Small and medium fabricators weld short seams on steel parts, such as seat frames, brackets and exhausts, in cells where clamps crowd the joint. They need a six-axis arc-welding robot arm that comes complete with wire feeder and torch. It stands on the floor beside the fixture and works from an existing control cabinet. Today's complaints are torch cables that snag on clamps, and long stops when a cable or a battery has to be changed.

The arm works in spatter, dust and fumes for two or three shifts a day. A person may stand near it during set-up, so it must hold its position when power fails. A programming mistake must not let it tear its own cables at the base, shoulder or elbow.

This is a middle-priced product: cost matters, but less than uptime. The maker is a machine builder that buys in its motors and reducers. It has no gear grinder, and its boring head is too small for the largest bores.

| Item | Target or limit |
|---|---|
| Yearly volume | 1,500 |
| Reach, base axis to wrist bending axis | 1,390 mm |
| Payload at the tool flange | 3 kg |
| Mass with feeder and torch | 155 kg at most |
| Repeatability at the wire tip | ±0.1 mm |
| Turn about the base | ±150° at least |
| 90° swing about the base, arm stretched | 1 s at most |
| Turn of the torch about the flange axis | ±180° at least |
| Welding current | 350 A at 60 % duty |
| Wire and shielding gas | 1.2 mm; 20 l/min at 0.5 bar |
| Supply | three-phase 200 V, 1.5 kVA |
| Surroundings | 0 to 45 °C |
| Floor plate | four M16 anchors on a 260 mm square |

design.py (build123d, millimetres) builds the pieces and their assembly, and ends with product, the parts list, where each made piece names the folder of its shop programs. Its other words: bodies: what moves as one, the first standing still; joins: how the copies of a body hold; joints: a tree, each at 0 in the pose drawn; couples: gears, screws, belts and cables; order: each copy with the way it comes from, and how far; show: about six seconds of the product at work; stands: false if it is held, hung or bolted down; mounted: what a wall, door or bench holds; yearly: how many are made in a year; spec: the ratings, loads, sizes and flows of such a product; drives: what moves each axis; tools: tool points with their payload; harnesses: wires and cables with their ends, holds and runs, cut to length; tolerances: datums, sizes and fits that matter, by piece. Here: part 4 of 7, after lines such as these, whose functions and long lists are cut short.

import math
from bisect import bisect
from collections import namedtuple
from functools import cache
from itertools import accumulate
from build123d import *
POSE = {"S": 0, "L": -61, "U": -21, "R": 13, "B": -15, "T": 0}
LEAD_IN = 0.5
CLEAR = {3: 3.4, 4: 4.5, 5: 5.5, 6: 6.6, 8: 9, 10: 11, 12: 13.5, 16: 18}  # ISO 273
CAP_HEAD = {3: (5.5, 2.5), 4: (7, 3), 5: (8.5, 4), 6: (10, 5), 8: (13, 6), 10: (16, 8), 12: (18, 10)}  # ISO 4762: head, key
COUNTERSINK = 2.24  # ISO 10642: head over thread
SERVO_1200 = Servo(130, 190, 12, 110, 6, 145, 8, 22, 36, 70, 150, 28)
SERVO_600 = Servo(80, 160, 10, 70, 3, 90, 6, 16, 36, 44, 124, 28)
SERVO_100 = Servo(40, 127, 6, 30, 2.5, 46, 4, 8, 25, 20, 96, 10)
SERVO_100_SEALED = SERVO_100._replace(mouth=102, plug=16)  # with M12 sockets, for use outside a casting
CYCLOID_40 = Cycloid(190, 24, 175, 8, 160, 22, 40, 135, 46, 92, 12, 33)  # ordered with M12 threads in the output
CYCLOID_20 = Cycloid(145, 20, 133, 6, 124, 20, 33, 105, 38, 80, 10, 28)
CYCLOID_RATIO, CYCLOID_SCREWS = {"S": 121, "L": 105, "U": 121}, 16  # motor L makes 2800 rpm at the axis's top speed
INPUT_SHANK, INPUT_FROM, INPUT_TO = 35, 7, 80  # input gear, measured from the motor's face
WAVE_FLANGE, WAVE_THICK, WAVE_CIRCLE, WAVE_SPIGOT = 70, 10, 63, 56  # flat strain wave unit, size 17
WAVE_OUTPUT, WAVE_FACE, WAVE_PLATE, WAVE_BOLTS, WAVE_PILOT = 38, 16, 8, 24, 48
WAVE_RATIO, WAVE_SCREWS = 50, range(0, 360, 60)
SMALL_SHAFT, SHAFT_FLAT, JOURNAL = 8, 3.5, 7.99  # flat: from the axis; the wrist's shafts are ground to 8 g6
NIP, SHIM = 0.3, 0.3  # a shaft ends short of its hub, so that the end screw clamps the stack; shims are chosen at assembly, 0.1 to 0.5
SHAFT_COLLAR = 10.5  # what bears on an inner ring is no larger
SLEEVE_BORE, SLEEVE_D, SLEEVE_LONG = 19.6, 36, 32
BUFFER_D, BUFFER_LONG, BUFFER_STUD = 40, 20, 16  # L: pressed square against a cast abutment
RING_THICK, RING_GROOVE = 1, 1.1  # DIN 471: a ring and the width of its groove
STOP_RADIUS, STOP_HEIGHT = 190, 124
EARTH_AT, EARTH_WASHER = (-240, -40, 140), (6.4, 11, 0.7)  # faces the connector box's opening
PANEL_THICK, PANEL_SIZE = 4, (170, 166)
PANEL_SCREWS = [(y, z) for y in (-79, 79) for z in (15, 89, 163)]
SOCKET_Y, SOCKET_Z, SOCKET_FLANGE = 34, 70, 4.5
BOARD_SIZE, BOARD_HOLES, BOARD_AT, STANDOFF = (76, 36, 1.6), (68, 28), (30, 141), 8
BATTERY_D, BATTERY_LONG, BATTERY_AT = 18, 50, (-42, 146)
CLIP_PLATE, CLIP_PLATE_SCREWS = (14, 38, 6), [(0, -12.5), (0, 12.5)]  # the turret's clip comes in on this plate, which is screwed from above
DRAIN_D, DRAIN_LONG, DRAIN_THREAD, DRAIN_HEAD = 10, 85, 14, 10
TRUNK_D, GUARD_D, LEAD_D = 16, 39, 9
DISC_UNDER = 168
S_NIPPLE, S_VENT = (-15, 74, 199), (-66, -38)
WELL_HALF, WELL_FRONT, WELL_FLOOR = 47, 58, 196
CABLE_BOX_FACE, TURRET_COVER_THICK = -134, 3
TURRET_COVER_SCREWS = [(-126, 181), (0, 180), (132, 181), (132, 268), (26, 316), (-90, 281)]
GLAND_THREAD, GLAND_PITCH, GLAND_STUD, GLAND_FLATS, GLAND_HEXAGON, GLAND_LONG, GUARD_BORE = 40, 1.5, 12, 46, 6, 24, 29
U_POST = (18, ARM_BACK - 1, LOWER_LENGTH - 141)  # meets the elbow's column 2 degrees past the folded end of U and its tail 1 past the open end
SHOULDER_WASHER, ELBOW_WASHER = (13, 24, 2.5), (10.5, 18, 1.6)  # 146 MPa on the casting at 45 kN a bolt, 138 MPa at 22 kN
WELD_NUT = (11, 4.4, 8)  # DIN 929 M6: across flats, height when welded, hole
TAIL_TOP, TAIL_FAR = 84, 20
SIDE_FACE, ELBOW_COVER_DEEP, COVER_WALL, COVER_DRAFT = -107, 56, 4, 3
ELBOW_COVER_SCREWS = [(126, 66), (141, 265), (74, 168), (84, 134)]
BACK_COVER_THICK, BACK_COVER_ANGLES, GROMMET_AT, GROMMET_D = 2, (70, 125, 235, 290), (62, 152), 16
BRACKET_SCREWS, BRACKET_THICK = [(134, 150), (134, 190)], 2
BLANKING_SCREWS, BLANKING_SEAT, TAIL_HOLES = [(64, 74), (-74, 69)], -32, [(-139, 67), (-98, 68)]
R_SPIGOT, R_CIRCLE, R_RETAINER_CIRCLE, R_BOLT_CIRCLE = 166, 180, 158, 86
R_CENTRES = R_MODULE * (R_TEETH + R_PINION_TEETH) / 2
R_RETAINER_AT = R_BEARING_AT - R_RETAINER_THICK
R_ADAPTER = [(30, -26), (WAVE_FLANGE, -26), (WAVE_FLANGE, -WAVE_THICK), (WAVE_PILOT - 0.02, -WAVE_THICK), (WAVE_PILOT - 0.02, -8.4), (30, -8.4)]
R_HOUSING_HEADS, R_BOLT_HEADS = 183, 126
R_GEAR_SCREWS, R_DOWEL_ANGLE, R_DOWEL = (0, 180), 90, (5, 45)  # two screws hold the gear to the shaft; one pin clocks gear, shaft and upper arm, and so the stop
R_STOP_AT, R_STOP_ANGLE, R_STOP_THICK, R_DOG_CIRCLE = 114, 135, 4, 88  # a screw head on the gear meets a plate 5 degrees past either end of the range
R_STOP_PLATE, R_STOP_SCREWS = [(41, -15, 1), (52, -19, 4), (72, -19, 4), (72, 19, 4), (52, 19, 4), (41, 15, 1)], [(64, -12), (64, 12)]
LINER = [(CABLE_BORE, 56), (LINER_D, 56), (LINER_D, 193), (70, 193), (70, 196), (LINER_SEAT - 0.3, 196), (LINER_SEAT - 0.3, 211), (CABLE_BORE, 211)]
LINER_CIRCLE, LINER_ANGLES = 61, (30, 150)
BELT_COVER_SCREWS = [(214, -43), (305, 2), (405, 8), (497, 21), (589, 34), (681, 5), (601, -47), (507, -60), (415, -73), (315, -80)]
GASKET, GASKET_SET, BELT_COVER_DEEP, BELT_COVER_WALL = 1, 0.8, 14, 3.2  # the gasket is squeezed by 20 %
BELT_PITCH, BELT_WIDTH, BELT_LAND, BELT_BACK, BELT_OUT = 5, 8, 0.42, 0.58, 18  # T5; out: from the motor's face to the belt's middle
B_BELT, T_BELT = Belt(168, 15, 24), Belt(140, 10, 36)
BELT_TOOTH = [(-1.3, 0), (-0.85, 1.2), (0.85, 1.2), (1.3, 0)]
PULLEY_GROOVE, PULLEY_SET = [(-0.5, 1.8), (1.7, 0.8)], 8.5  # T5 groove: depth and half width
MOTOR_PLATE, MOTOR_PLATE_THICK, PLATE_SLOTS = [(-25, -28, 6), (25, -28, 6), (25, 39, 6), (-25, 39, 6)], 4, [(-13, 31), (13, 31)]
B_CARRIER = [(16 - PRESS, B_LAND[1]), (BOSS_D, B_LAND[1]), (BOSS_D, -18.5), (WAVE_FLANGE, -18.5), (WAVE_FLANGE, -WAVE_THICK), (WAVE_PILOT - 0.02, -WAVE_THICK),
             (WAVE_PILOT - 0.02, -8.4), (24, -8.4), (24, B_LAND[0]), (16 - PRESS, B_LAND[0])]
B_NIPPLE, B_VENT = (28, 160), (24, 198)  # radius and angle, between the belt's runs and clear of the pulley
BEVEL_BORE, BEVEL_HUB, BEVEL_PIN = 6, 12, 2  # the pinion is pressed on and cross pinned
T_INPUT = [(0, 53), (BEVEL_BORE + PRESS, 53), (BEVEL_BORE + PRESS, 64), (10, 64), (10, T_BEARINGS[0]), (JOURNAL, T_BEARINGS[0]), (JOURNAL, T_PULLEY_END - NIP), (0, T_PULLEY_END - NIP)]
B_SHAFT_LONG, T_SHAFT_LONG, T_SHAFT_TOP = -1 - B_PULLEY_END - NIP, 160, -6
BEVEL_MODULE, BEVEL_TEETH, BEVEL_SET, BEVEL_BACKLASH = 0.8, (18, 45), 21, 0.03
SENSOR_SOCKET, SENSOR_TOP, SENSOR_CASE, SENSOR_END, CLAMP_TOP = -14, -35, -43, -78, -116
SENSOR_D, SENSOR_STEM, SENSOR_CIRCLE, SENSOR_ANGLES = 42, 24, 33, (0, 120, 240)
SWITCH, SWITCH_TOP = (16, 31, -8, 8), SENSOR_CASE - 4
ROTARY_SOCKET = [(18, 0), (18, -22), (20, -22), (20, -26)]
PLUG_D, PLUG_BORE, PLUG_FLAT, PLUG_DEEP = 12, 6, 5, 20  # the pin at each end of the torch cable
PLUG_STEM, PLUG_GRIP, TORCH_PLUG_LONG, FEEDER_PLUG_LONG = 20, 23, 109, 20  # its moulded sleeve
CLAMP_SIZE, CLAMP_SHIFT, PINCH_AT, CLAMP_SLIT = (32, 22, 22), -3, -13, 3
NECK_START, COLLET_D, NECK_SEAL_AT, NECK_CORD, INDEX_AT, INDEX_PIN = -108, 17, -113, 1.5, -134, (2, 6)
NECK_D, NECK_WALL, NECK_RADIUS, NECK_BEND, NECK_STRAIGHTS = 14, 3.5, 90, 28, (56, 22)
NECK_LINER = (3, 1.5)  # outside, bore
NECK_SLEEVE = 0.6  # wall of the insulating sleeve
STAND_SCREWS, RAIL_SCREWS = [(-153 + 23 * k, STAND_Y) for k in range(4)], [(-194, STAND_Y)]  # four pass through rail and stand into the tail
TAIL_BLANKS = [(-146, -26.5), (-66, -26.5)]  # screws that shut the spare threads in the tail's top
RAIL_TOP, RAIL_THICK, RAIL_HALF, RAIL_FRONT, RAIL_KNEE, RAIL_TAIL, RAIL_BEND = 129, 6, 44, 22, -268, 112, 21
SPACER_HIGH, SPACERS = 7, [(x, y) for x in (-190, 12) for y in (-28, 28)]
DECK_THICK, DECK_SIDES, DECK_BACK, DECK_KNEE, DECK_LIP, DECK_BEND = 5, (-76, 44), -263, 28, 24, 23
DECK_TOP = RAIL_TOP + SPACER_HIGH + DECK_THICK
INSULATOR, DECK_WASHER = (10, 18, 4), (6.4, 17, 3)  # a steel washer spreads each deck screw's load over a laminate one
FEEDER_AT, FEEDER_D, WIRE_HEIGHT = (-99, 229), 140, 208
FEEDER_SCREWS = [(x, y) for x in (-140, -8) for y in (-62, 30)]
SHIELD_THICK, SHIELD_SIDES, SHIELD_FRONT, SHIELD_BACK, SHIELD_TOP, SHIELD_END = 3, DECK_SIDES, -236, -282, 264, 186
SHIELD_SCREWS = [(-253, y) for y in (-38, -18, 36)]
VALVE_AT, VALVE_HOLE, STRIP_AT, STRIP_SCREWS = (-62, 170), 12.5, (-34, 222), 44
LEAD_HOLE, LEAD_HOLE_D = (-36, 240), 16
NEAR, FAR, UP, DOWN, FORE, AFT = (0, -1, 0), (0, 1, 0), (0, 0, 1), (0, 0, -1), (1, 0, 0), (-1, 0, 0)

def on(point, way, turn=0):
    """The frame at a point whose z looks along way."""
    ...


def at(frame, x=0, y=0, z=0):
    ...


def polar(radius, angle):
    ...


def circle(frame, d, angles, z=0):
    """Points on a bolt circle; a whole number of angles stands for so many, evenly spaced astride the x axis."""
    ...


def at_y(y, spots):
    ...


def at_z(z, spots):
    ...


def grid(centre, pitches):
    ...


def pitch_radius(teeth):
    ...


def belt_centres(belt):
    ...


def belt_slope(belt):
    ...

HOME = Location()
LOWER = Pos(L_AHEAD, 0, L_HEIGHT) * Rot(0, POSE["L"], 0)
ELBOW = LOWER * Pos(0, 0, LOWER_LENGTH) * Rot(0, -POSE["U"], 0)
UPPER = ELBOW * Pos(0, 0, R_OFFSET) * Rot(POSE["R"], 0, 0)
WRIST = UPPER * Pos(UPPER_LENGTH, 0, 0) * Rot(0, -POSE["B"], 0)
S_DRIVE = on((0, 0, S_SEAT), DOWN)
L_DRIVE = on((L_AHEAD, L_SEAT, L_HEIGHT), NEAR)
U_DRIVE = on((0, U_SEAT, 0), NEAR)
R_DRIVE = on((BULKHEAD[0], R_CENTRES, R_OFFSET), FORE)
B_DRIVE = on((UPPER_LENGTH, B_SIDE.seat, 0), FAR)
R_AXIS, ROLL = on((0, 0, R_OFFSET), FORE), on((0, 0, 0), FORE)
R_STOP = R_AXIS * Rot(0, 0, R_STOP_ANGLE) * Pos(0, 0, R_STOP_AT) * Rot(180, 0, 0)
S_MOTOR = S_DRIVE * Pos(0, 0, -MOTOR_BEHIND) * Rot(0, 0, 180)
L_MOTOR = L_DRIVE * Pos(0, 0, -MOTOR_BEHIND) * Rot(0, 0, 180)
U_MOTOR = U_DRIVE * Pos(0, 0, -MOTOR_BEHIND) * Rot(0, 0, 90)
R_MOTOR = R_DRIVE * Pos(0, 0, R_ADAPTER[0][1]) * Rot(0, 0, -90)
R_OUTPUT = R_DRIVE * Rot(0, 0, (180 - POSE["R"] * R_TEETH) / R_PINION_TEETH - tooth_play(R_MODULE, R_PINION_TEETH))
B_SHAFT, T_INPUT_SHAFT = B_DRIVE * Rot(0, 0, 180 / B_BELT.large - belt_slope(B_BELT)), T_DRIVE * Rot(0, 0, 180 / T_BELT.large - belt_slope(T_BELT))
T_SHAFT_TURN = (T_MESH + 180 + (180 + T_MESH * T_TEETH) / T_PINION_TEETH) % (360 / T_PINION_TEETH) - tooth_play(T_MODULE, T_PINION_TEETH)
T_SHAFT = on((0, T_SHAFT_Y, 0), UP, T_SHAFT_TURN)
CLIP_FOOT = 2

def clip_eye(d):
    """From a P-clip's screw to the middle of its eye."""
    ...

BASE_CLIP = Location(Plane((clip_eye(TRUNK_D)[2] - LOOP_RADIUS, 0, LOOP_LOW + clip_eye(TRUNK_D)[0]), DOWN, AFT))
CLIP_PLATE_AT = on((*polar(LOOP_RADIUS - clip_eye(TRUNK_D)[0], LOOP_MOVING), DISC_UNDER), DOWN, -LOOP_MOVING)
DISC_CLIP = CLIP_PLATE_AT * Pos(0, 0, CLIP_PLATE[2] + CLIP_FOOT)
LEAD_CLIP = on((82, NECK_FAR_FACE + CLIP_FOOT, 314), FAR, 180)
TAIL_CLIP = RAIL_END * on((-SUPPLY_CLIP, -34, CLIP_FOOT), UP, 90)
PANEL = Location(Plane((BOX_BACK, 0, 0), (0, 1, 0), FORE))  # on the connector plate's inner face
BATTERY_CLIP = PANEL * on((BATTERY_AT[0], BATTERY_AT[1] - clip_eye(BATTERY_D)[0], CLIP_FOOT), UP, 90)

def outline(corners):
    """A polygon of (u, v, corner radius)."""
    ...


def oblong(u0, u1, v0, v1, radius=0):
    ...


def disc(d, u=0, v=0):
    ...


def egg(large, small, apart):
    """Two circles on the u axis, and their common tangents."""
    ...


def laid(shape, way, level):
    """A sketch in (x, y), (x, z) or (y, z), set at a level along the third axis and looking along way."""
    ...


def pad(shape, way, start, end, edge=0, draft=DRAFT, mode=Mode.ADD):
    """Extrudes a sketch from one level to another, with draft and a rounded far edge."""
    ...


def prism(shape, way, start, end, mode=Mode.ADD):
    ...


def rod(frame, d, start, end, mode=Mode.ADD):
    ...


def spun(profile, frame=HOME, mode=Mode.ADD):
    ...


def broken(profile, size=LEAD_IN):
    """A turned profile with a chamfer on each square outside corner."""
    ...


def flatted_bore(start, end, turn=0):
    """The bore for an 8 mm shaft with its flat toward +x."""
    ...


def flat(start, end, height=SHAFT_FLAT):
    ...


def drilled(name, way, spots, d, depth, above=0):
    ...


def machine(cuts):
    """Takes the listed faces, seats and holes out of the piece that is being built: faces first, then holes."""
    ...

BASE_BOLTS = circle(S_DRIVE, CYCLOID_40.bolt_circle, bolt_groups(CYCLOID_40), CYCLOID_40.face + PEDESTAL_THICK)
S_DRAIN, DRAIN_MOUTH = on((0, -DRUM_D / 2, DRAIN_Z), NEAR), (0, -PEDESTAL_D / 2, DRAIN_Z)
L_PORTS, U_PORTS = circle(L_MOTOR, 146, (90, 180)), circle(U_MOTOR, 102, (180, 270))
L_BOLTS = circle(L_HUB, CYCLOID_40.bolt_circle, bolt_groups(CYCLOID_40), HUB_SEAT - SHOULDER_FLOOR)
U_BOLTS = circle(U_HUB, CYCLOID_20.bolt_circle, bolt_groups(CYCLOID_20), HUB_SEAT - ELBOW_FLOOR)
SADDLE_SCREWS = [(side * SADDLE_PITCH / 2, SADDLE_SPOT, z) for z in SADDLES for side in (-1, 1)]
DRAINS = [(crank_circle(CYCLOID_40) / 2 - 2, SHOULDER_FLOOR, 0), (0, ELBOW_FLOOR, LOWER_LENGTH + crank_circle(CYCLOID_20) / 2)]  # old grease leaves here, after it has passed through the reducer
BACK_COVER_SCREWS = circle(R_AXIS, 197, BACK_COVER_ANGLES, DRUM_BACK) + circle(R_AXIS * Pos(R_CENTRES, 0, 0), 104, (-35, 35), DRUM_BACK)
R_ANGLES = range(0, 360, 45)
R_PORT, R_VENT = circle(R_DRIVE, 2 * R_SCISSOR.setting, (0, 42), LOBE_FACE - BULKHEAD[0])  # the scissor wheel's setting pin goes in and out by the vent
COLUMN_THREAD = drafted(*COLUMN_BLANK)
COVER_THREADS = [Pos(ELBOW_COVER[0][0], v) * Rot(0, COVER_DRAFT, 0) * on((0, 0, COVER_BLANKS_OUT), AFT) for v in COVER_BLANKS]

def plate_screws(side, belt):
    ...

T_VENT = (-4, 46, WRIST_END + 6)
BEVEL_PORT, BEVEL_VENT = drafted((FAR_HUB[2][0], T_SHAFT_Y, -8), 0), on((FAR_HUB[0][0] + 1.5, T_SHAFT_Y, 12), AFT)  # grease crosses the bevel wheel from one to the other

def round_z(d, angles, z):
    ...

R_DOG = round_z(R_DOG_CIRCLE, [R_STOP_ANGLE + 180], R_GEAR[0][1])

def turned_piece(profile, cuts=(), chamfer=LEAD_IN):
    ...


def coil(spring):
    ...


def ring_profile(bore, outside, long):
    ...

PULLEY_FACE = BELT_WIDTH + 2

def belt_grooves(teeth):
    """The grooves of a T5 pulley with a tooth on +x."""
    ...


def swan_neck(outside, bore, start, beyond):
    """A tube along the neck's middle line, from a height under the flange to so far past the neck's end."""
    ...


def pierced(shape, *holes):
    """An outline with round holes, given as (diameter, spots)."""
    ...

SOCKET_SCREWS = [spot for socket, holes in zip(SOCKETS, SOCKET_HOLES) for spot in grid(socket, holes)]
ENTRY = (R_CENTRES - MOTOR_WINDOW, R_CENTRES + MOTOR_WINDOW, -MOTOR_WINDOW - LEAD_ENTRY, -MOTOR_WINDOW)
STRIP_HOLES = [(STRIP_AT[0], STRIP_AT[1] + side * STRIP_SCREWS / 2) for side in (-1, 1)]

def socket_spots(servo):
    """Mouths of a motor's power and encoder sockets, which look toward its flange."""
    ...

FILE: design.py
def make_belt(belt):
    """Round the large pulley at the origin and the small one on -x."""
    large, small, apart = pitch_radius(belt.large), pitch_radius(belt.small), belt_centres(belt)
    wrap = math.pi / 2 + math.asin((large - small) / apart)
    run = apart * math.sin(wrap)

    def point(s, out):
        side, s = math.copysign(1, s), abs(s)
        if s <= large * wrap + run:
            turn, straight = min(s / large, wrap), max(s - large * wrap, 0)
            return (large + out) * math.cos(turn) - straight * math.sin(turn), side * ((large + out) * math.sin(turn) + straight * math.cos(turn))
        turn = wrap + (s - large * wrap - run) / small
        return (small + out) * math.cos(turn) - apart, side * (small + out) * math.sin(turn)

    a, b = large * wrap, large * wrap + run
    with BuildPart() as loop:
        with BuildLine(mode=Mode.PRIVATE) as back:
            ThreePointArc(point(-a, BELT_BACK), point(0, BELT_BACK), point(a, BELT_BACK))
            Line(point(a, BELT_BACK), point(b, BELT_BACK))
            ThreePointArc(point(b, BELT_BACK), (-apart - small - BELT_BACK, 0), point(-b, BELT_BACK))
            Line(point(-b, BELT_BACK), point(-a, BELT_BACK))
        teeth = Wire.make_polygon([point(k * BELT_PITCH + s, -BELT_LAND - deep) for k in range(-belt.teeth // 2, belt.teeth // 2) for s, deep in BELT_TOOTH])
        extrude(Pos(0, 0, -BELT_WIDTH / 2) * Face(back.wire(), [teeth]), BELT_WIDTH, dir=UP)
    return loop.part


def make_motor_pulley(belt):
    tip, low, high = round(2 * (pitch_radius(belt.small) - BELT_LAND), 2), BELT_OUT - PULLEY_FACE / 2, BELT_OUT + PULLEY_FACE / 2
    with BuildPart() as pulley:
        rod(HOME, tip, low, high)
        extrude(belt_grooves(belt.small), high, dir=UP, mode=Mode.SUBTRACT)
        spun([(7, 5), (16, 5), (16, low - 1), (tip + 5, low - 1), (tip + 5, low), (7, low)])
        rod(HOME, tip + 5, high, high + 1)
        rod(HOME, SMALL_SHAFT, 0, 30, Mode.SUBTRACT)
        rod(on((0, 0, PULLEY_SET), FORE), 3, 0, 9, Mode.SUBTRACT)
    return pulley.part


def bevel_gear(teeth, mate, hub, back, turn):
    """Straight bevel teeth and their blank, the apex at the origin and the hub toward +z."""
    m, cone = BEVEL_MODULE, math.atan2(teeth, mate)

    def place(height, share=1):
        return share * (m * teeth / 2 + height * math.cos(cone)), share * (m * mate / 2 - height * math.sin(cone))

    heel, toe = place(-1.2 * m), place(-1.2 * m, 0.7)
    front = min(toe[1], m * mate / 2) if teeth < mate else -T_SHAFT_TOP
    skirt = [] if teeth < mate else [(2 * heel[0] - 1, heel[1] + 2), (hub, heel[1] + 2), (hub, back - 1), (10.5, back - 1)]
    well = [] if teeth < mate else [(2 * toe[0] - 1, front)]
    spun([(0, front), *well, (2 * toe[0], toe[1]), (2 * heel[0], heel[1]), *skirt, (hub if teeth < mate else SHAFT_COLLAR, back), (0, back)])
    pitch, pressure = m * teeth / 2 / math.cos(cone), math.radians(20)

    def flank(height, side, share):
        """A point of the involute on the back cone."""
        roll = math.acos(min(pitch * math.cos(pressure) / (pitch + height), 1))
        half = (math.pi * m - BEVEL_BACKLASH) / (4 * pitch) + math.tan(pressure) - pressure - math.tan(roll) + roll
        out, across = polar(pitch + height, side * math.degrees(half))
        radius, z = place(out - pitch, share)
        return radius, across * share, z

    heights = [k * m for k in (-1.5, -0.6, -0.3, 0, 0.35, 0.7, 1)]
    tooth = Solid.make_loft([Wire.make_polygon([flank(h, side, share) for side in (-1, 1) for h in heights[::-side]]) for share in (0.72, 0.98)], ruled=True)
    add([Rot(0, 0, turn + k * 360 / teeth) * tooth for k in range(teeth)])


def make_bevel_pinion():
    with BuildPart() as pinion:
        bevel_gear(*BEVEL_TEETH, BEVEL_HUB, 24, 90 - POSE["B"] - 180 / T_BELT.large + belt_slope(T_BELT))
        rod(HOME, BEVEL_BORE, 0, 30, Mode.SUBTRACT)
        spun([(0, 23.5), (BEVEL_BORE, 23.5), (BEVEL_BORE + 2 * LEAD_IN, 24), (0, 24)], mode=Mode.SUBTRACT)  # clears the radius at the shaft's collar
        rod(on((0, 0, BEVEL_SET), FORE), BEVEL_PIN, -BEVEL_HUB, BEVEL_HUB, Mode.SUBTRACT)
    return pinion.part


def make_bevel_wheel():
    with BuildPart() as wheel:
        bevel_gear(*BEVEL_TEETH[::-1], 18, 17 - SHIM, T_SHAFT_TURN - 90 - 180 / BEVEL_TEETH[1])
        flatted_bore(0, 20)
    return wheel.part


# ---- Bought: screws and small parts
@cache
def make_screw(size, length, kind="ISO4762"):
    (head, key), tip = CAP_HEAD[size], 0.12 * min(size, 5)
    top = {"ISO4762": [(head, 0), (head, 0.9 * size), (0.9 * head, size), (0, size)],
           "ISO7380": [(1.75 * size, 0), (1.75 * size, 0.08 * size), (1.5 * size, 0.28 * size), (0.85 * size, 0.55 * size), (0, 0.55 * size)],
           "ISO10642": [(COUNTERSINK * size, 0), (0, 0)], "ISO4026": [(0, 0)]}[kind]
    key = {"ISO4762": key, "ISO7380": key - 1, "ISO10642": key - 1, "ISO4026": size / 2}[kind]
    neck = (1 - COUNTERSINK) * size / 2 if kind == "ISO10642" else 0
    with BuildPart() as screw:
        spun([(0, -length), (size - 2 * tip, -length), (size, tip - length), (size, neck), *top])
        with BuildSketch(Plane.XY.offset(top[-1][1])):
            RegularPolygon(key / 2, 6, major_radius=False)
        extrude(amount=-0.45 * size, mode=Mode.SUBTRACT)
    return screw.part


@cache
def make_washer(bore, outside, thick):
    with BuildPart() as washer:
        spun([(bore, 0), (outside, 0), (outside, thick), (bore, thick)])
    return washer.part


def hexagon(flats, start, end, frame=HOME):
    with BuildSketch(Plane(frame * Pos(0, 0, start)), mode=Mode.PRIVATE) as sketch:
        RegularPolygon(flats / 2, 6, major_radius=False)
    extrude(sketch.sketch, end - start)


def make_nut():
    with BuildPart() as nut:  # ISO 4032 M4
        hexagon(7, 0, 3.2)
        Hole(2)
    return nut.part


def make_weld_nut():
    flats, high, hole = WELD_NUT
    with BuildPart() as nut:
        hexagon(flats, 0, high)
        rod(HOME, hole - 0.2, -0.9, 0)
        rod(HOME, 6, -1, high, Mode.SUBTRACT)
    return nut.part


def make_guard_gland():
    with BuildPart() as gland:
        spun(broken([(0, -GLAND_STUD), (GLAND_THREAD, -GLAND_STUD), (GLAND_THREAD, 0), (GLAND_FLATS - 1, 0), (GLAND_FLATS - 1, GLAND_LONG), (0, GLAND_LONG)], 1))
        hexagon(GLAND_FLATS, 0, GLAND_HEXAGON)
        rod(HOME, GUARD_BORE, -GLAND_STUD, GLAND_LONG, Mode.SUBTRACT)
        rod(HOME, GUARD_D - 1, GLAND_HEXAGON, GLAND_LONG, Mode.SUBTRACT)  # its claws grip the guard's ribs
    return gland.part


def make_gland_nut():
    with BuildPart() as nut:
        hexagon(GLAND_FLATS, 0, GLAND_HEXAGON)
        Hole(GLAND_THREAD / 2)
    return nut.part


def make_standoff():
    with BuildPart() as standoff:
        hexagon(5.5, 0, STANDOFF)
        rod(HOME, 3, -4, 0)
        rod(HOME, 3, 2, STANDOFF, Mode.SUBTRACT)
    return standoff.part


@cache
def make_dowel(d, long):
    return turned_piece([(0, 0), (d, 0), (d, long), (0, long)], chamfer=d / 10)


def make_retaining_ring(scissor):
    with BuildPart() as ring:
        spun(ring_profile(scissor.groove, scissor.ring, RING_THICK))
        prism(oblong(0, scissor.ring, -1, 1), UP, 0, RING_THICK, Mode.SUBTRACT)
    return ring.part


GREASE_NIPPLE_D = 6  # thread, major diameter
GREASE_NIPPLE_DEEP = 5.5  # length of the thread
GREASE_NIPPLE_AF = 7  # hexagon, across flats
GREASE_NIPPLE_BODY = 3  # height of the hexagon
GREASE_NIPPLE_ANGLE = 0  # the head's lean from the thread's axis
GREASE_NIPPLE_Z = 3  # height at which the head's axis leaves the thread's
GREASE_NIPPLE_OUT = 0  # along the head's axis to its foot
GREASE_NIPPLE_HEAD = 6.5  # diameter of the head's bead, which the coupler grips


def make_grease_nipple():
    lean = math.radians(GREASE_NIPPLE_ANGLE)
    along = (math.sin(lean), 0, math.cos(lean))
    with BuildPart() as nipple:
        Cylinder(GREASE_NIPPLE_D / 2, GREASE_NIPPLE_DEEP, align=(Align.CENTER, Align.CENTER, Align.MAX))
        chamfer(nipple.edges().group_by(Axis.Z)[0], 0.6)
        with BuildSketch():
            RegularPolygon(GREASE_NIPPLE_AF / 2, 6, major_radius=False, rotation=30)  # a flat faces +x
        extrude(amount=GREASE_NIPPLE_BODY)
        with BuildSketch(Plane(origin=(0, 0, GREASE_NIPPLE_Z), x_dir=(along[2], 0, -along[0]), z_dir=(0, -1, 0))):  # half the head
            f = GREASE_NIPPLE_OUT
            Polygon((0, 0), (3, 0), (3, f), (2.45, f + 1.4), (2.45, f + 2.8), (GREASE_NIPPLE_HEAD / 2, f + 3.8), (GREASE_NIPPLE_HEAD / 2, f + 4.9), (1.6, f + 7.5), (0, f + 7.5), align=None)
        revolve(axis=Axis((0, 0, GREASE_NIPPLE_Z), along))
        with Locations(Plane(origin=(0, 0, GREASE_NIPPLE_Z), x_dir=(along[2], 0, -along[0]), z_dir=along).offset(GREASE_NIPPLE_OUT + 7.5)):
            Cylinder(1, 1, mode=Mode.SUBTRACT)
            with Locations((0, 0, -0.9)):
                Sphere(0.9)  # the ball that closes it
        with Locations((0, 0, -GREASE_NIPPLE_DEEP)):
            Cylinder(1.25, GREASE_NIPPLE_DEEP + GREASE_NIPPLE_Z, align=(Align.CENTER, Align.CENTER, Align.MIN), mode=Mode.SUBTRACT)
    return nipple.part


def make_drain_pipe():
    with BuildPart() as pipe:
        spun(broken([(0, -DRAIN_LONG), (DRAIN_D, -DRAIN_LONG), (DRAIN_D, 1), (0, 1)]))
        hexagon(14, 0, DRAIN_HEAD)
        rod(HOME, 5, -DRAIN_LONG, 0, Mode.SUBTRACT)
        rod(HOME, 6, 0, DRAIN_HEAD, Mode.SUBTRACT)
    return pipe.part


def make_buffer():
    return turned_piece([(0, -BUFFER_STUD), (8, -BUFFER_STUD), (8, 0), (BUFFER_D, 0), (BUFFER_D, BUFFER_LONG), (0, BUFFER_LONG)])


def make_stop_sleeve():
    return turned_piece(ring_profile(SLEEVE_BORE, SLEEVE_D, SLEEVE_LONG))


@cache
def make_clip(d, screw=6):
    x, _, z = clip_eye(d)
    with BuildPart() as clip:  # DIN 3016, 15 wide
        prism(oblong(-7, x, -7.5, 7.5), DOWN, 0, -CLIP_FOOT)
        rod(on((x, 0, z), FAR), d + 2 * CLIP_FOOT - 0.2, -7.5, 7.5)
        rod(on((x, 0, z), FAR), d, -8, 8, Mode.SUBTRACT)
        rod(HOME, screw + 0.4, -CLIP_FOOT, 0, Mode.SUBTRACT)
    return clip.part


def make_grommet(hole, bore, sheet):
    lips = round(1.2 * hole)
    with BuildPart() as grommet:
        spun(broken([(bore, -2), (lips, -2), (lips, 0), (hole, 0), (hole, sheet), (lips, sheet), (lips, sheet + 2), (bore, sheet + 2)]))
    return grommet.part


def make_lead_entry():
    left, right, low, high = ENTRY
    with BuildPart() as block:
        prism(oblong(*ENTRY), UP, 0, BACK_COVER_THICK)
        for level in (-2, BACK_COVER_THICK):
            prism(oblong(left - 1, right + 1, low - 1, high, 1), UP, level, level + 2)
        for down, across, _ in socket_spots(SERVO_100_SEALED):
            rod(Pos(R_CENTRES + across, -down), 7, -2, BACK_COVER_THICK + 2, Mode.SUBTRACT)
    return block.part


def make_socket(holes):
    flange, hood, insert = (holes[1] / 2 + more for more in (5, -5, -9.5))
    with BuildPart() as socket:
        prism(oblong(-21.5, 21.5, -flange, flange, 4), UP, 0, SOCKET_FLANGE)
        pad(oblong(-21.5, 21.5, -hood, hood, 5), UP, SOCKET_FLANGE, 28, 1)
        prism(oblong(-17, 17, -insert, insert, 3), UP, 16, 28, Mode.SUBTRACT)
        prism(oblong(-17, 17, -insert, insert, 3), DOWN, 0, -14)
        machine([drilled("screw holes", DOWN, at_z(0, grid((0, 0), holes)), CLEAR[4], SOCKET_FLANGE)])
    return socket.part


def make_battery():
    return turned_piece([(0, -BATTERY_LONG / 2), (BATTERY_D, -BATTERY_LONG / 2), (BATTERY_D, BATTERY_LONG / 2), (0, BATTERY_LONG / 2)])


# ---- Bought: welding equipment
FEEDER_AXIS = on((FEEDER_AT[0], 0, FEEDER_AT[1]), NEAR)
ROLL_D, ROLL_GROOVE = 36, 0.85  # 0.8 to 1.2 mm wire stands 0.1 to 0.6 proud of the V groove and lifts the pressure roll
FEED_ROLL, PRESSURE_ROLL = (on((FEEDER_AT[0], 0, WIRE_HEIGHT + side * ROLL_D / 2), FAR) for side in (-1, 1))
Spring = namedtuple("Spring", "d wire coils fitted free")
FEED_SPRING, SPRING_SEAT = Spring(12, 1.8, 7, 24, 32), -4  # 115 N under the handle, 210 N between the rolls
TENSION_ROD, ROD_EYE, ROD_PIN = (-50, -8, 40), (14, 8), (6, 20)  # eye, shoulder and end along the handle; the eye's diameter and width
SEAT_WASHER = [(6.4, -2.3), (12, -0.7), (12, 0), (6.4, 0)]  # sits 1 deep in the arm's fork; the handle swings out over that and keeps its setting; its ball face as a cone
ARM_PIVOT, PIVOT_PIN = (-150, 254), (8, 9.2)  # the pin's diameter and end
# Wire, rolls, arm and power block touch only the moulded head and the roll's hub, so the feeder's case and the deck are dead
HEAD_BACK, HEAD_FRONT, HEAD_Y = -168, -16, (-16, -8, 9)  # y: on the gear case, the plate's face, the guides' face
FEEDER_HEAD = [(HEAD_BACK, 190, 8), (-128, 164, 12), (-72, 164, 12), (HEAD_FRONT, 186, 6), (HEAD_FRONT, 232, 6), (-24, 258, 6), (-64, 282, 12), (-134, 282, 12), (HEAD_BACK, 262, 8)]
OUTLET_BOSS = [(-46, 194, 2), (HEAD_FRONT, 194, 2), (HEAD_FRONT, 226, 2), (-25, 254, 4), (-46, 254, 4)]
BLOCK_HALF, BLOCK_Z, BLOCK_SCREWS = 16, (WIRE_HEIGHT - 14, WIRE_HEIGHT + 18), [(-36, 201), (-36, 219)]  # two screws through a tongue keep the power block from turning
ROLL_HUB, ROLL_SHAFT, CONDUIT_STOP = 24, 10, 12
WIRE_INLET, WIRE_OUTLET = on((HEAD_BACK, 0, WIRE_HEIGHT), AFT), on((HEAD_FRONT, 0, WIRE_HEIGHT), FORE, 90)
FEEDER_SOCKET, TORCH_SOCKET = WIRE_OUTLET * Pos(0, 0, 40), Pos(0, 0, SENSOR_SOCKET + 1)  # the mouths for the torch cable's pins
PLUG_SCREW = FEEDER_SOCKET * on((PLUG_FLAT, 0, -14), FORE)  # at its tip
HANDLE = on((-60, 0, 288), UP) * Rot(0, -30, 0)
ROD_PIVOT = HANDLE * on((0, 0, TENSION_ROD[0]), FAR)
BRUSHES = circle(FEEDER_AXIS, 48, (-70, 190), 74)
VALVE, VALVE_ENDS, SEALING_WASHER = on((SHIELD_FRONT, *VALVE_AT), FORE), (14, 47), (10.2, 13.5, 1)
Fitting = namedtuple("Fitting", "flats hexagon thread")  # the hexagon's size and height; where the M12 x 1 ends and the hose's spigot starts
HOSE_FITTING, BULKHEAD_FITTING, FITTING_STUD, HOSE_SPIGOT = Fitting(14, 7, 18), Fitting(17, 13, 34), 9, (6, 8)  # the spigot stretches the 5.5 bore by 9 %
VALVE_PORTS = [VALVE * on((0, 0, z), way) for z, way in zip(VALVE_ENDS, (DOWN, UP))]
GAS_INLET, GAS_OUTLET = (port * Pos(0, 0, SEALING_WASHER[2]) for port in VALVE_PORTS)
UNIONS = [GAS_INLET * Pos(0, 0, BULKHEAD_FITTING.thread), GAS_OUTLET * Pos(0, 0, HOSE_FITTING.thread)]
SHIELD_GROMMETS = [(SHIELD_FRONT - SHIELD_THICK, *LEAD_HOLE), (SHIELD_FRONT - SHIELD_THICK, 0, WIRE_HEIGHT), (SHIELD_BACK, 0, WIRE_HEIGHT)]


def make_feeder():
    with BuildPart() as feeder:
        spun([(0, -HEAD_Y[0]), (92, -HEAD_Y[0]), (96, 34), (FEEDER_D, 36), (FEEDER_D, 47), (FEEDER_D - 6, 50), (122, 50), (114, 56), (58, 58), (54, 70), (48, 73), (0, 73)], FEEDER_AXIS)
        for x, _, z in BRUSHES:
            pad(disc(20, x, z), NEAR, -55, -74, 2)
        prism(oblong(-150, 1, -70, 38, 6), UP, DECK_TOP, DECK_TOP + 11)
        prism(oblong(-136, -58, -34, HEAD_Y[0], 4), UP, DECK_TOP, 200)
        rod(FEED_ROLL, ROLL_SHAFT + 0.04, -30.1, 0, Mode.SUBTRACT)
        rod(FEED_ROLL, 16.1, -26.1, -19.9, Mode.SUBTRACT)
        machine([drilled("threads", DOWN, at_z(DECK_TOP, FEEDER_SCREWS), 6, 11)])
    return feeder.part


def make_feeder_head():
    back, face, top = HEAD_Y
    with BuildPart() as head:
        pad(outline(FEEDER_HEAD), FAR, back, face, 1)
        for start, end in ((HEAD_BACK, -122), (-76, -40)):  # wire guides
            prism(oblong(start, end, WIRE_HEIGHT - 9, WIRE_HEIGHT + 9, 2), FAR, face - 1, top)
        prism(outline(OUTLET_BOSS), FAR, face - 1, top)
        prism(oblong(-50, HEAD_FRONT, 235, 260), FAR, -ROD_EYE[1] / 2 - 0.1, ROD_EYE[1] / 2 + 0.1, Mode.SUBTRACT)  # fork for the tension rod
        prism(disc(PIVOT_PIN[0], *ARM_PIVOT), FAR, face - 1, PIVOT_PIN[1])
        rod(ROD_PIVOT, ROD_PIN[0], top - ROD_PIN[1], top, Mode.SUBTRACT)
        rod(WIRE_INLET, 2, HEAD_BACK - HEAD_FRONT, 0, Mode.SUBTRACT)
        rod(WIRE_INLET, 10, -12, 0, Mode.SUBTRACT)
        rod(WIRE_OUTLET, 10.05, -13, 0, Mode.SUBTRACT)
        rod(FEED_ROLL, ROLL_SHAFT + 1, back, face, Mode.SUBTRACT)
        machine([drilled("pivot thread", FAR, at_y(PIVOT_PIN[1], [ARM_PIVOT]), 4, 11), drilled("block threads", FAR, at_y(top, BLOCK_SCREWS), 5, 15)])
    return head.part


def make_wire_inlet():
    with BuildPart() as inlet:
        spun(broken([(0, -10), (10, -10), (10, 0), (14, 0), (14, 10), (16, 10), (16, 26), (0, 26)]))
        hexagon(17, 0, 7)
        spun([(0, -10), (2, -10), (2, 2), (4, CONDUIT_STOP), (10.1, CONDUIT_STOP), (10.1, 26), (0, 26)], mode=Mode.SUBTRACT)  # a cone leads the wire on from the conduit's socket
    return inlet.part

@cache
def make_feeder_shaft():
    with BuildPart() as shaft:
        spun(broken([(0, -30), (ROLL_SHAFT, -30), (ROLL_SHAFT, -26), (16, -26), (16, -20), (ROLL_SHAFT, -20), (ROLL_SHAFT, 8), (0, 8)]))
        flat(-6, 8, ROLL_SHAFT / 2 - 1)
    return shaft.part


def roll_key():
    return oblong(0, ROLL_HUB / 2 + 2, -2.5, 2.5)


def make_feed_roll_hub():
    shaft = make_feeder_shaft()
    with BuildPart() as hub:
        spun([(0, -7.5), (ROLL_HUB + 6, -7.5), (ROLL_HUB + 6, -6), (ROLL_HUB, -6), (ROLL_HUB, 6), (ROLL_HUB + 6, 6), (ROLL_HUB + 6, 11), (ROLL_HUB + 4, 12), (0, 12)])
        prism(roll_key(), UP, -6, 6)
        add(shaft, mode=Mode.SUBTRACT)
    return hub.part


def make_feed_roll():
    with BuildPart() as roll:
        spun(broken([(ROLL_HUB, -6), (ROLL_D, -6), (ROLL_D, 6), (ROLL_HUB, 6)]))
        spun([(ROLL_D - 2 * ROLL_GROOVE, 0), (ROLL_D + 2 * ROLL_GROOVE, -2 * ROLL_GROOVE), (ROLL_D + 2 * ROLL_GROOVE, 2 * ROLL_GROOVE)], mode=Mode.SUBTRACT)
        prism(roll_key(), UP, -6, 6, Mode.SUBTRACT)
    return roll.part


def make_pressure_roll():
    return turned_piece([(10.04, -5), (ROLL_D, -5), (ROLL_D, 5), (10.04, 5)])


def make_pressure_arm():
    with BuildPart() as arm:
        pad(outline([(-160, 246, 8), (-124, 238, 10), (-108, 217, 6), (-90, 217, 6), (-44, 264, 6), (-47, 291, 4), (-71, 286, 4), (-84, 264, 10), (-160, 264, 8)]), FAR, -8, 9, 1)
        rod(PRESSURE_ROLL, ROLL_D + 2, -5.1, 5.1, Mode.SUBTRACT)
        rod(PRESSURE_ROLL, 10, -6, 6)  # the roll's axle
        fork = ROD_EYE[1] + 0.4  # open toward the front, with a seat for the spring's washer
        extrude(HANDLE * laid(egg(fork, fork, 30), DOWN, 0), 40, mode=Mode.SUBTRACT)
        extrude(HANDLE * laid(oblong(-7, 30, -10, 10), UP, SPRING_SEAT + SEAT_WASHER[1][1]), 20, mode=Mode.SUBTRACT)
        spun(SEAT_WASHER, HANDLE * Pos(0, 0, SPRING_SEAT), Mode.SUBTRACT)
        machine([drilled("pivot", FAR, at_y(9, [ARM_PIVOT]), PIVOT_PIN[0] + 0.04, 17)])
    return arm.part


def make_feeder_spring():
    return coil(FEED_SPRING)


def make_tension_rod():
    (eye, shoulder, end), (d, wide) = TENSION_ROD, ROD_EYE
    with BuildPart() as bolt:
        spun(broken([(0, eye), (wide - 0.2, eye), (wide - 0.2, shoulder), (6, shoulder), (6, end), (0, end)], 0.3))
        rod(on((0, 0, eye), FAR), d, -wide / 2, wide / 2)
        rod(on((0, 0, eye), FAR), ROD_PIN[0] + 0.05, -wide, wide, Mode.SUBTRACT)
    return bolt.part


def make_seat_washer():
    with BuildPart() as washer:
        spun(SEAT_WASHER)
    return washer.part


def make_pressure_handle():
    with BuildPart() as handle:
        spun(broken([(0, 8), (17, 8), (23, 66), (23, 70), (0, 70)], 1))
        rod(HOME, FEED_SPRING.d + 1, 8, SPRING_SEAT + FEED_SPRING.fitted, Mode.SUBTRACT)
        rod(HOME, 6, 8, TENSION_ROD[2] + 6, Mode.SUBTRACT)
    return handle.part


def make_power_block():
    with BuildPart() as block:
        pad(oblong(HEAD_FRONT, 18, *BLOCK_Z, 3), NEAR, BLOCK_HALF, -BLOCK_HALF, 1, 0)
        prism(oblong(-44, 0, *BLOCK_Z, 3), FAR, HEAD_Y[2], BLOCK_HALF)
        rod(FEEDER_SOCKET, 22, -6, 0)
        rod(WIRE_OUTLET, 10, -12, 0)
        rod(WIRE_OUTLET, 2, -12, 40, Mode.SUBTRACT)
        rod(FEEDER_SOCKET, PLUG_D, -PLUG_DEEP - 1, 0, Mode.SUBTRACT)
        rod(PLUG_SCREW, 6, -1, BLOCK_Z[1] - WIRE_HEIGHT, Mode.SUBTRACT)
        machine([drilled("screw holes", FAR, at_y(BLOCK_HALF, BLOCK_SCREWS), CLEAR[5], BLOCK_HALF - HEAD_Y[2])])
    return block.part


def make_gas_valve():
    with BuildPart() as valve:
        pad(oblong(-13, 13, -14, 16, 2), UP, *VALVE_ENDS, 1, 0)
        machine([drilled("threads", way, [(0, 0, z)], 10, 10) for z, way in zip(VALVE_ENDS, (DOWN, UP))])
    return valve.part


def make_valve_coil():
    with BuildPart() as coil:
        pad(oblong(-11, 11, 16, 42, 3), FAR, 16, 50, 2, 0)
    return coil.part


def make_hose_fitting(size):
    d, end = HOSE_SPIGOT[0], size.thread + HOSE_SPIGOT[1]
    with BuildPart() as fitting:
        spun(broken([(0, -FITTING_STUD), (10, -FITTING_STUD), (10, 0), (12, 0), (12, size.thread), (d, size.thread), (d, end), (0, end)]))
        hexagon(size.flats, 0, size.hexagon)
        rod(HOME, 4, -FITTING_STUD, end, Mode.SUBTRACT)
    return fitting.part


def make_union_nut():
    with BuildPart() as nut:
        hexagon(14, -6, HOSE_SPIGOT[1])
        rod(HOME, 12, -6, 0, Mode.SUBTRACT)
        rod(HOME, 8.1, 0, HOSE_SPIGOT[1], Mode.SUBTRACT)  # squeezes the hose's wall on the spigot
    return nut.part


def make_bulkhead_nut():
    with BuildPart() as nut:  # ISO 4035 M12 x 1
        hexagon(18, 0, 6)
        Hole(6)
    return nut.part


STRIP = on((SHIELD_BACK + SHIELD_THICK, *STRIP_AT), FORE)
STRIP_POLES = [(k - 2.5) * 7 for k in range(6)]
STRIP_HALF, STRIP_HIGH, STRIP_ENTRIES, STRIP_WELLS = 11, 20, (3, 17), (7.5, 12.5)  # each pole's two entries and two screws face the shield's open side


def make_terminal_strip():
    with BuildPart() as strip:
        prism(oblong(-STRIP_HALF, STRIP_HALF, -27, 27, 1), UP, 0, STRIP_HIGH)
        machine([drilled("threads", DOWN, [(0, side * STRIP_SCREWS / 2, 0) for side in (-1, 1)], 4, 7.5),
                 *[drilled(name, AFT, [(-STRIP_HALF, y, z) for y in STRIP_POLES for z in rows], d, 4) for name, rows, d in (("entries", STRIP_ENTRIES, 3), ("screws", STRIP_WELLS, 4))]])
    return strip.part


def make_shock_sensor():
    with BuildPart() as sensor:
        spun(broken([(6, SENSOR_END), (SENSOR_D + 1, SENSOR_END), (SENSOR_D + 1, SENSOR_CASE), (SENSOR_STEM - 0.1, SENSOR_CASE), (SENSOR_STEM - 0.1, SENSOR_SOCKET), (6, SENSOR_SOCKET)]))
        spun([(0, 0), *[(d + 0.06, z + gap) for (d, z), gap in zip(ROTARY_SOCKET, (0, 0.05, 0.05, -0.05))], (0, ROTARY_SOCKET[-1][1] - 0.05)], TORCH_SOCKET, Mode.SUBTRACT)
        pad(oblong(*SWITCH, 1), DOWN, SWITCH_TOP, SENSOR_END + 1, 0.5, 0)
        pad(oblong(SWITCH[2] + 1, SWITCH[3] - 1, SENSOR_END + 2, SWITCH_TOP - 1, 2), FORE, SWITCH[1], SWITCH[1] + 1.5, 0.5, 0)  # the switch's lid and its screws
        for z in (SENSOR_END + 5, SWITCH_TOP - 4):
            pad(disc(4.5, 0, z), FORE, SWITCH[1], SWITCH[1] + 3.5, 1, 0)
        machine([drilled("threads", UP, round_z(SENSOR_CIRCLE, SENSOR_ANGLES, SENSOR_CASE), 4, 10)])
    return sensor.part


def make_sensor_collar():
    high = SENSOR_TOP - SENSOR_CASE
    return turned_piece(ring_profile(SENSOR_STEM - 0.1, SENSOR_D, high), [drilled("screw holes", UP, round_z(SENSOR_CIRCLE, SENSOR_ANGLES, high), CLEAR[4], high)])


def make_rotary_socket():
    with BuildPart() as socket:
        spun([(PLUG_BORE, 0), *ROTARY_SOCKET, (PLUG_BORE, ROTARY_SOCKET[-1][1])])
        prism(plug_section(), DOWN, 0, -PLUG_DEEP - 1, Mode.SUBTRACT)
    return socket.part


def plug_section():
    """A torch cable's pin, with its flat toward +x."""
    return (disc(PLUG_D) - oblong(PLUG_FLAT, PLUG_D, -PLUG_D, PLUG_D)).face()


def make_plug_pin(long):
    with BuildPart() as pin:
        spun(broken([(PLUG_BORE, -PLUG_DEEP), (PLUG_D, -PLUG_DEEP), (PLUG_D, long), (PLUG_BORE, long)]))
        flat(-PLUG_DEEP, 1, PLUG_FLAT)
    return pin.part


def make_torch_plug_sleeve():
    collar = TORCH_PLUG_LONG - 6
    return turned_piece([(PLUG_D, 1), (PLUG_STEM, 1), (PLUG_STEM, collar), (PLUG_GRIP, collar), (PLUG_GRIP, TORCH_PLUG_LONG), (PLUG_D, TORCH_PLUG_LONG)])


def make_feeder_plug_sleeve():
    return turned_piece(ring_profile(PLUG_D, PLUG_GRIP, FEEDER_PLUG_LONG))


def make_sensor_head():
    mouth, bore, groove = CLAMP_TOP - CLAMP_SIZE[2], NECK_D + 0.02, NECK_D + 1.6 * NECK_CORD
    with BuildPart() as head:
        spun(broken([(6, mouth), (COLLET_D, mouth), (COLLET_D, CLAMP_TOP), (23, CLAMP_TOP), (23, CLAMP_TOP + 7), (18, CLAMP_TOP + 7), (18, SENSOR_END - 10),
                     (36, SENSOR_END - 10), (39, SENSOR_END - 6), (39, SENSOR_END), (6, SENSOR_END)]))
        spun([(0, mouth), (bore + 1.4, mouth), (bore, mouth + 1.2), (bore, NECK_START), (0, NECK_START)], mode=Mode.SUBTRACT)
        rod(HOME, groove, NECK_SEAL_AT - 1, NECK_SEAL_AT + 1, Mode.SUBTRACT)
        half = INDEX_PIN[0] / 2
        slit = [(half + LEAD_IN, mouth, 0), (half, mouth + 1, 0), (half, CLAMP_TOP - 1, 0)]
        prism(outline([*slit, *[(-y, z, 0) for y, z, _ in slit[::-1]]]), AFT, 0, -COLLET_D, Mode.SUBTRACT)
        prism(oblong(-0.4, 0.4, mouth, CLAMP_TOP - 1), FORE, 0, COLLET_D, Mode.SUBTRACT)  # too narrow for the pin
    return head.part


def make_neck_sleeve():
    with BuildPart() as sleeve:
        add(swan_neck(NECK_D + 2 * NECK_SLEEVE, NECK_D, CLAMP_TOP - CLAMP_SIZE[2] - 0.5, -0.5))
    return sleeve.part


def make_sensor_boot():
    with BuildPart() as boot:
        spun([(18, -88), (34, -88), (34, -92), (27, -95), (32, -99), (25, -102), (28, -106), (24, -109), (18, -109)])
    return boot.part


def make_neck_liner():
    with BuildPart() as liner:
        add(swan_neck(*NECK_LINER, at(TORCH_SOCKET, z=TORCH_PLUG_LONG)[2], 51))
        pad(pierced(oblong(-3.1, 3.1, -1.7, 1.7, 0.5), (NECK_LINER[1], [(0, 0)])), DOWN, NECK_START, NECK_START - 6, 0, 0)  # flat nipple under the sensor's head; the gas passes beside it
    return liner.part


def make_contact_tip():
    with BuildPart() as tip:
        spun([(1.3, 51), (6, 51), (6, 58), (8, 58), (8, 76), (4, 87), (1.3, 87)])
    return tip.part


# ---- Screws: size, length, body, the frames under their heads, standard
# Screws whose holes open into a grease room are set in anaerobic sealant, on the thread and under the head; it also locks them.
Screws = namedtuple("Screws", "size length body places kind", defaults=("ISO4762",))
FLIP = Rot(180, 0, 0)


def heads(link, way, spots, washer=0):
    return [link * on(spot, way) * Pos(0, 0, washer) for spot in spots]


def bolt_ring(frame, d, angles, z, way=UP):
    return heads(frame, way, round_z(d, angles, z))


def motor_screws(servo, frame, length, body):
    return Screws(servo.screw, length, body, bolt_ring(frame, servo.circle, 4, -servo.flange, DOWN))


def case_screws(size, frame, length, body):
    return Screws(size.screw, length, body, bolt_ring(frame, size.circle, CYCLOID_SCREWS, size.thick))


def belt_cover_screws(side):
    return Screws(4, 12, "upper arm", heads(UPPER, (0, side.sign, 0), at_y(side.face + side.sign * (GASKET_SET + 3), BELT_COVER_SCREWS)))


def tension_screws(side, belt):
    return Screws(4, 12, "upper arm", [place * Pos(0, 0, MOTOR_PLATE_THICK) for place in heads(UPPER, (0, side.sign, 0), plate_screws(side, belt))])


# Shaft ends that take a washer and a screw, z looking outward
B_END = UPPER * B_SHAFT * Pos(0, 0, -1 - B_SHAFT_LONG - NIP) * FLIP
T_END = UPPER * T_INPUT_SHAFT * Pos(0, 0, T_INPUT[-1][1] + NIP)
WHEEL_END = WRIST * T_SHAFT * Pos(0, 0, T_SHAFT_TOP)
PINION_END = WRIST * T_SHAFT * Pos(0, 0, T_SHAFT_TOP - T_SHAFT_LONG) * FLIP
WASHER = Pos(0, 0, 1)
POSTS = [Pos(STOP_RADIUS, 0, STOP_HEIGHT), LOWER * on(U_POST, FAR)]
EARTH_LUG = on(EARTH_AT, AFT) * Pos(0, 0, EARTH_WASHER[2])
ARM_PIN_END = ELBOW * on(at_y(PIVOT_PIN[1], [ARM_PIVOT])[0], FAR)
SCREWS = {
    "Pedestal bolt": Screws(12, 55, "base", heads(HOME, DOWN, BASE_BOLTS)),
    "Base clip screw": Screws(6, 12, "base", [BASE_CLIP]),
    "Connector plate screw": Screws(5, 16, "base", heads(PANEL, DOWN, at_z(-PANEL_THICK, PANEL_SCREWS))),
    "Socket screw": Screws(4, 8, "base", heads(PANEL, DOWN, at_z(-PANEL_THICK - SOCKET_FLANGE, SOCKET_SCREWS))),
    "Board screw": Screws(3, 6, "base", heads(PANEL, UP, at_z(STANDOFF + BOARD_SIZE[2], grid(BOARD_AT, BOARD_HOLES)))),
    "Battery clip screw": Screws(4, 6, "base", [BATTERY_CLIP]),
    "Earth screw": Screws(6, 10, "base", [EARTH_LUG]),
    "Reducer S screw": case_screws(CYCLOID_40, S_DRIVE, 40, "turret"),
    "Reducer L screw": case_screws(CYCLOID_40, L_DRIVE, 40, "turret"),
    "Motor S screw with sealant": motor_screws(SERVO_600, S_MOTOR, 25, "turret"),
    "Motor L screw with sealant": motor_screws(SERVO_1200, L_MOTOR, 30, "turret"),
    "Input gear S screw with sealant": Screws(5, 55, "S rotor", [S_MOTOR * Pos(0, 0, INPUT_TO)]),
    "Input gear L screw with sealant": Screws(5, 55, "L rotor", [L_MOTOR * Pos(0, 0, INPUT_TO)]),
    "Input gear U screw with sealant": Screws(5, 55, "U rotor", [ELBOW * U_MOTOR * Pos(0, 0, INPUT_TO)]),
    "Vent S screw with sealant": Screws(6, 8, "turret", heads(HOME, UP, [(*S_VENT, WELL_FLOOR)])),
    "Vent L screw with sealant": Screws(6, 8, "turret", heads(HOME, FAR, L_PORTS[1:])),
    "Vent U screw with sealant": Screws(6, 8, "elbow", heads(ELBOW, FAR, U_PORTS[1:])),
    "Vent R screw with sealant": Screws(6, 8, "elbow", heads(ELBOW, FORE, [R_VENT])),
    "Vent T screw with sealant": Screws(6, 8, "wrist", heads(WRIST, DOWN, [T_VENT])),
    "Bevel vent screw with sealant": Screws(6, 8, "wrist", [WRIST * BEVEL_VENT]),
    "Drain S screw with sealant": Screws(6, 8, "base", [S_DRAIN * Pos(0, 0, DRAIN_HEAD)]),
    "Lead clip screw": Screws(6, 12, "turret", [LEAD_CLIP]),
    "Turret clip screw": Screws(6, 8, "turret", [DISC_CLIP]),
    "Clip plate screw": Screws(5, 35, "turret", heads(CLIP_PLATE_AT, DOWN, at_z(DISC_UNDER - WELL_FLOOR, CLIP_PLATE_SCREWS))),
    "Turret cover screw": Screws(5, 16, "turret", heads(HOME, NEAR, at_y(CABLE_BOX_FACE - TURRET_COVER_THICK, TURRET_COVER_SCREWS))),
    "Shoulder bolt": Screws(12, 55, "lower arm", heads(LOWER, NEAR, L_BOLTS, SHOULDER_WASHER[2])),
    "Elbow bolt": Screws(10, 45, "lower arm", heads(LOWER, NEAR, U_BOLTS, ELBOW_WASHER[2])),
    "Drain screw with sealant": Screws(6, 8, "lower arm", heads(LOWER, NEAR, DRAINS), "ISO7380"),
    "Saddle screw": Screws(6, 25, "lower arm", heads(LOWER, NEAR, SADDLE_SCREWS), "ISO7380"),
    "Reducer U screw": case_screws(CYCLOID_20, ELBOW * U_DRIVE, 35, "elbow"),
    "Motor U screw with sealant": motor_screws(SERVO_600, ELBOW * U_MOTOR, 25, "elbow"),
    "Motor R screw": motor_screws(SERVO_100, ELBOW * R_MOTOR, 16, "elbow"),
    "Reducer R screw with sealant": Screws(3, 35, "elbow", bolt_ring(ELBOW * R_DRIVE, WAVE_CIRCLE, WAVE_SCREWS, R_ADAPTER[0][1], DOWN)),
    "Wave generator R screw with thread lock": Screws(4, 10, "R rotor", [ELBOW * R_DRIVE * Pos(0, 0, 2)]),
    "Roll pinion screw with thread lock": Screws(4, 12, "R pinion", bolt_ring(ELBOW * R_OUTPUT, WAVE_BOLTS, 6, WAVE_PLATE, DOWN)),
    "Bearing housing screw": Screws(6, 25, "elbow", bolt_ring(ELBOW * R_AXIS, R_CIRCLE, R_ANGLES, R_HOUSING_HEADS)),
    "Retainer screw": Screws(4, 16, "elbow", bolt_ring(ELBOW * R_AXIS, R_RETAINER_CIRCLE, 8, R_RETAINER_AT, DOWN), "ISO7380"),
    "Roll stop screw": Screws(6, 12, "elbow", heads(ELBOW * R_STOP, UP, at_z(R_STOP_THICK, R_STOP_SCREWS))),
    "Roll dog screw with thread lock": Screws(5, 10, "upper arm", heads(UPPER * ROLL, DOWN, R_DOG)),
    "Blanking screw": Screws(6, 12, "elbow", heads(ELBOW, NEAR, at_y(BLANKING_SEAT, BLANKING_SCREWS))),
    "Column blanking screw": Screws(5, 8, "elbow", [ELBOW * COLUMN_THREAD], "ISO7380"),
    "Cover blanking screw": Screws(4, 6, "elbow", [ELBOW * on((0, SIDE_FACE, 0), NEAR) * place for place in COVER_THREADS], "ISO7380"),
    "Harness bracket screw": Screws(4, 12, "elbow", heads(ELBOW, NEAR, at_y(SIDE_FACE - BRACKET_THICK, BRACKET_SCREWS))),
    "Elbow cover screw": Screws(5, 16, "elbow", heads(ELBOW, NEAR, at_y(SIDE_FACE - COVER_WALL, ELBOW_COVER_SCREWS))),
    "Back cover screw": Screws(4, 12, "elbow", [place * Pos(0, 0, BACK_COVER_THICK) for place in heads(ELBOW, AFT, BACK_COVER_SCREWS)]),
    "Supply clip screw": Screws(6, 8, "elbow", [ELBOW * TAIL_CLIP]),
    "Stand screw with thread lock": Screws(6, 60, "elbow", heads(ELBOW, UP, at_z(RAIL_TOP, STAND_SCREWS)), "ISO10642"),
    "Tail blanking screw": Screws(6, 8, "elbow", heads(ELBOW, UP, at_z(TAIL_TOP, TAIL_BLANKS))),
    "Rail screw with thread lock": Screws(6, 16, "elbow", heads(ELBOW, UP, at_z(RAIL_TOP, RAIL_SCREWS)), "ISO10642"),
    "Deck screw with thread lock": Screws(6, 25, "elbow", heads(ELBOW, UP, at_z(DECK_TOP + INSULATOR[2], SPACERS), DECK_WASHER[2])),
    "Feeder screw": Screws(6, 16, "elbow", heads(ELBOW, DOWN, at_z(DECK_TOP - DECK_THICK, FEEDER_SCREWS)), "ISO7380"),
    "Pressure arm screw": Screws(4, 10, "elbow", [ARM_PIN_END * WASHER]),
    "Power block screw": Screws(5, 20, "elbow", heads(ELBOW, FAR, at_y(BLOCK_HALF, BLOCK_SCREWS))),
    "Feeder plug screw": Screws(6, 16, "elbow", [ELBOW * PLUG_SCREW * Pos(0, 0, 16)]),
    "Shield screw": Screws(4, 12, "elbow", heads(ELBOW, DOWN, at_z(DECK_TOP - DECK_THICK, SHIELD_SCREWS)), "ISO7380"),
    "Terminal strip screw": Screws(4, 10, "elbow", heads(ELBOW, AFT, [(SHIELD_BACK, *spot) for spot in STRIP_HOLES])),
    "Roll bolt": Screws(5, 80, "upper arm", bolt_ring(UPPER * ROLL, R_BOLT_CIRCLE, 8, R_BOLT_HEADS, DOWN)),
    "Roll gear screw": Screws(5, 45, "upper arm", bolt_ring(UPPER * ROLL, R_BOLT_CIRCLE, R_GEAR_SCREWS, R_BOLT_HEADS, DOWN)),
    "Liner screw with thread lock": Screws(4, 10, "upper arm", bolt_ring(UPPER * ROLL, LINER_CIRCLE, LINER_ANGLES, LINER[2][1], DOWN)),
    "Vent B screw with sealant": Screws(4, 6, "upper arm", heads(UPPER * B_DRIVE, DOWN, [(*polar(*B_VENT), B_CARRIER[3][1])])),
    "Reducer B screw": Screws(3, 25, "upper arm", bolt_ring(UPPER * B_DRIVE, WAVE_CIRCLE, WAVE_SCREWS, B_CARRIER[3][1], DOWN)),
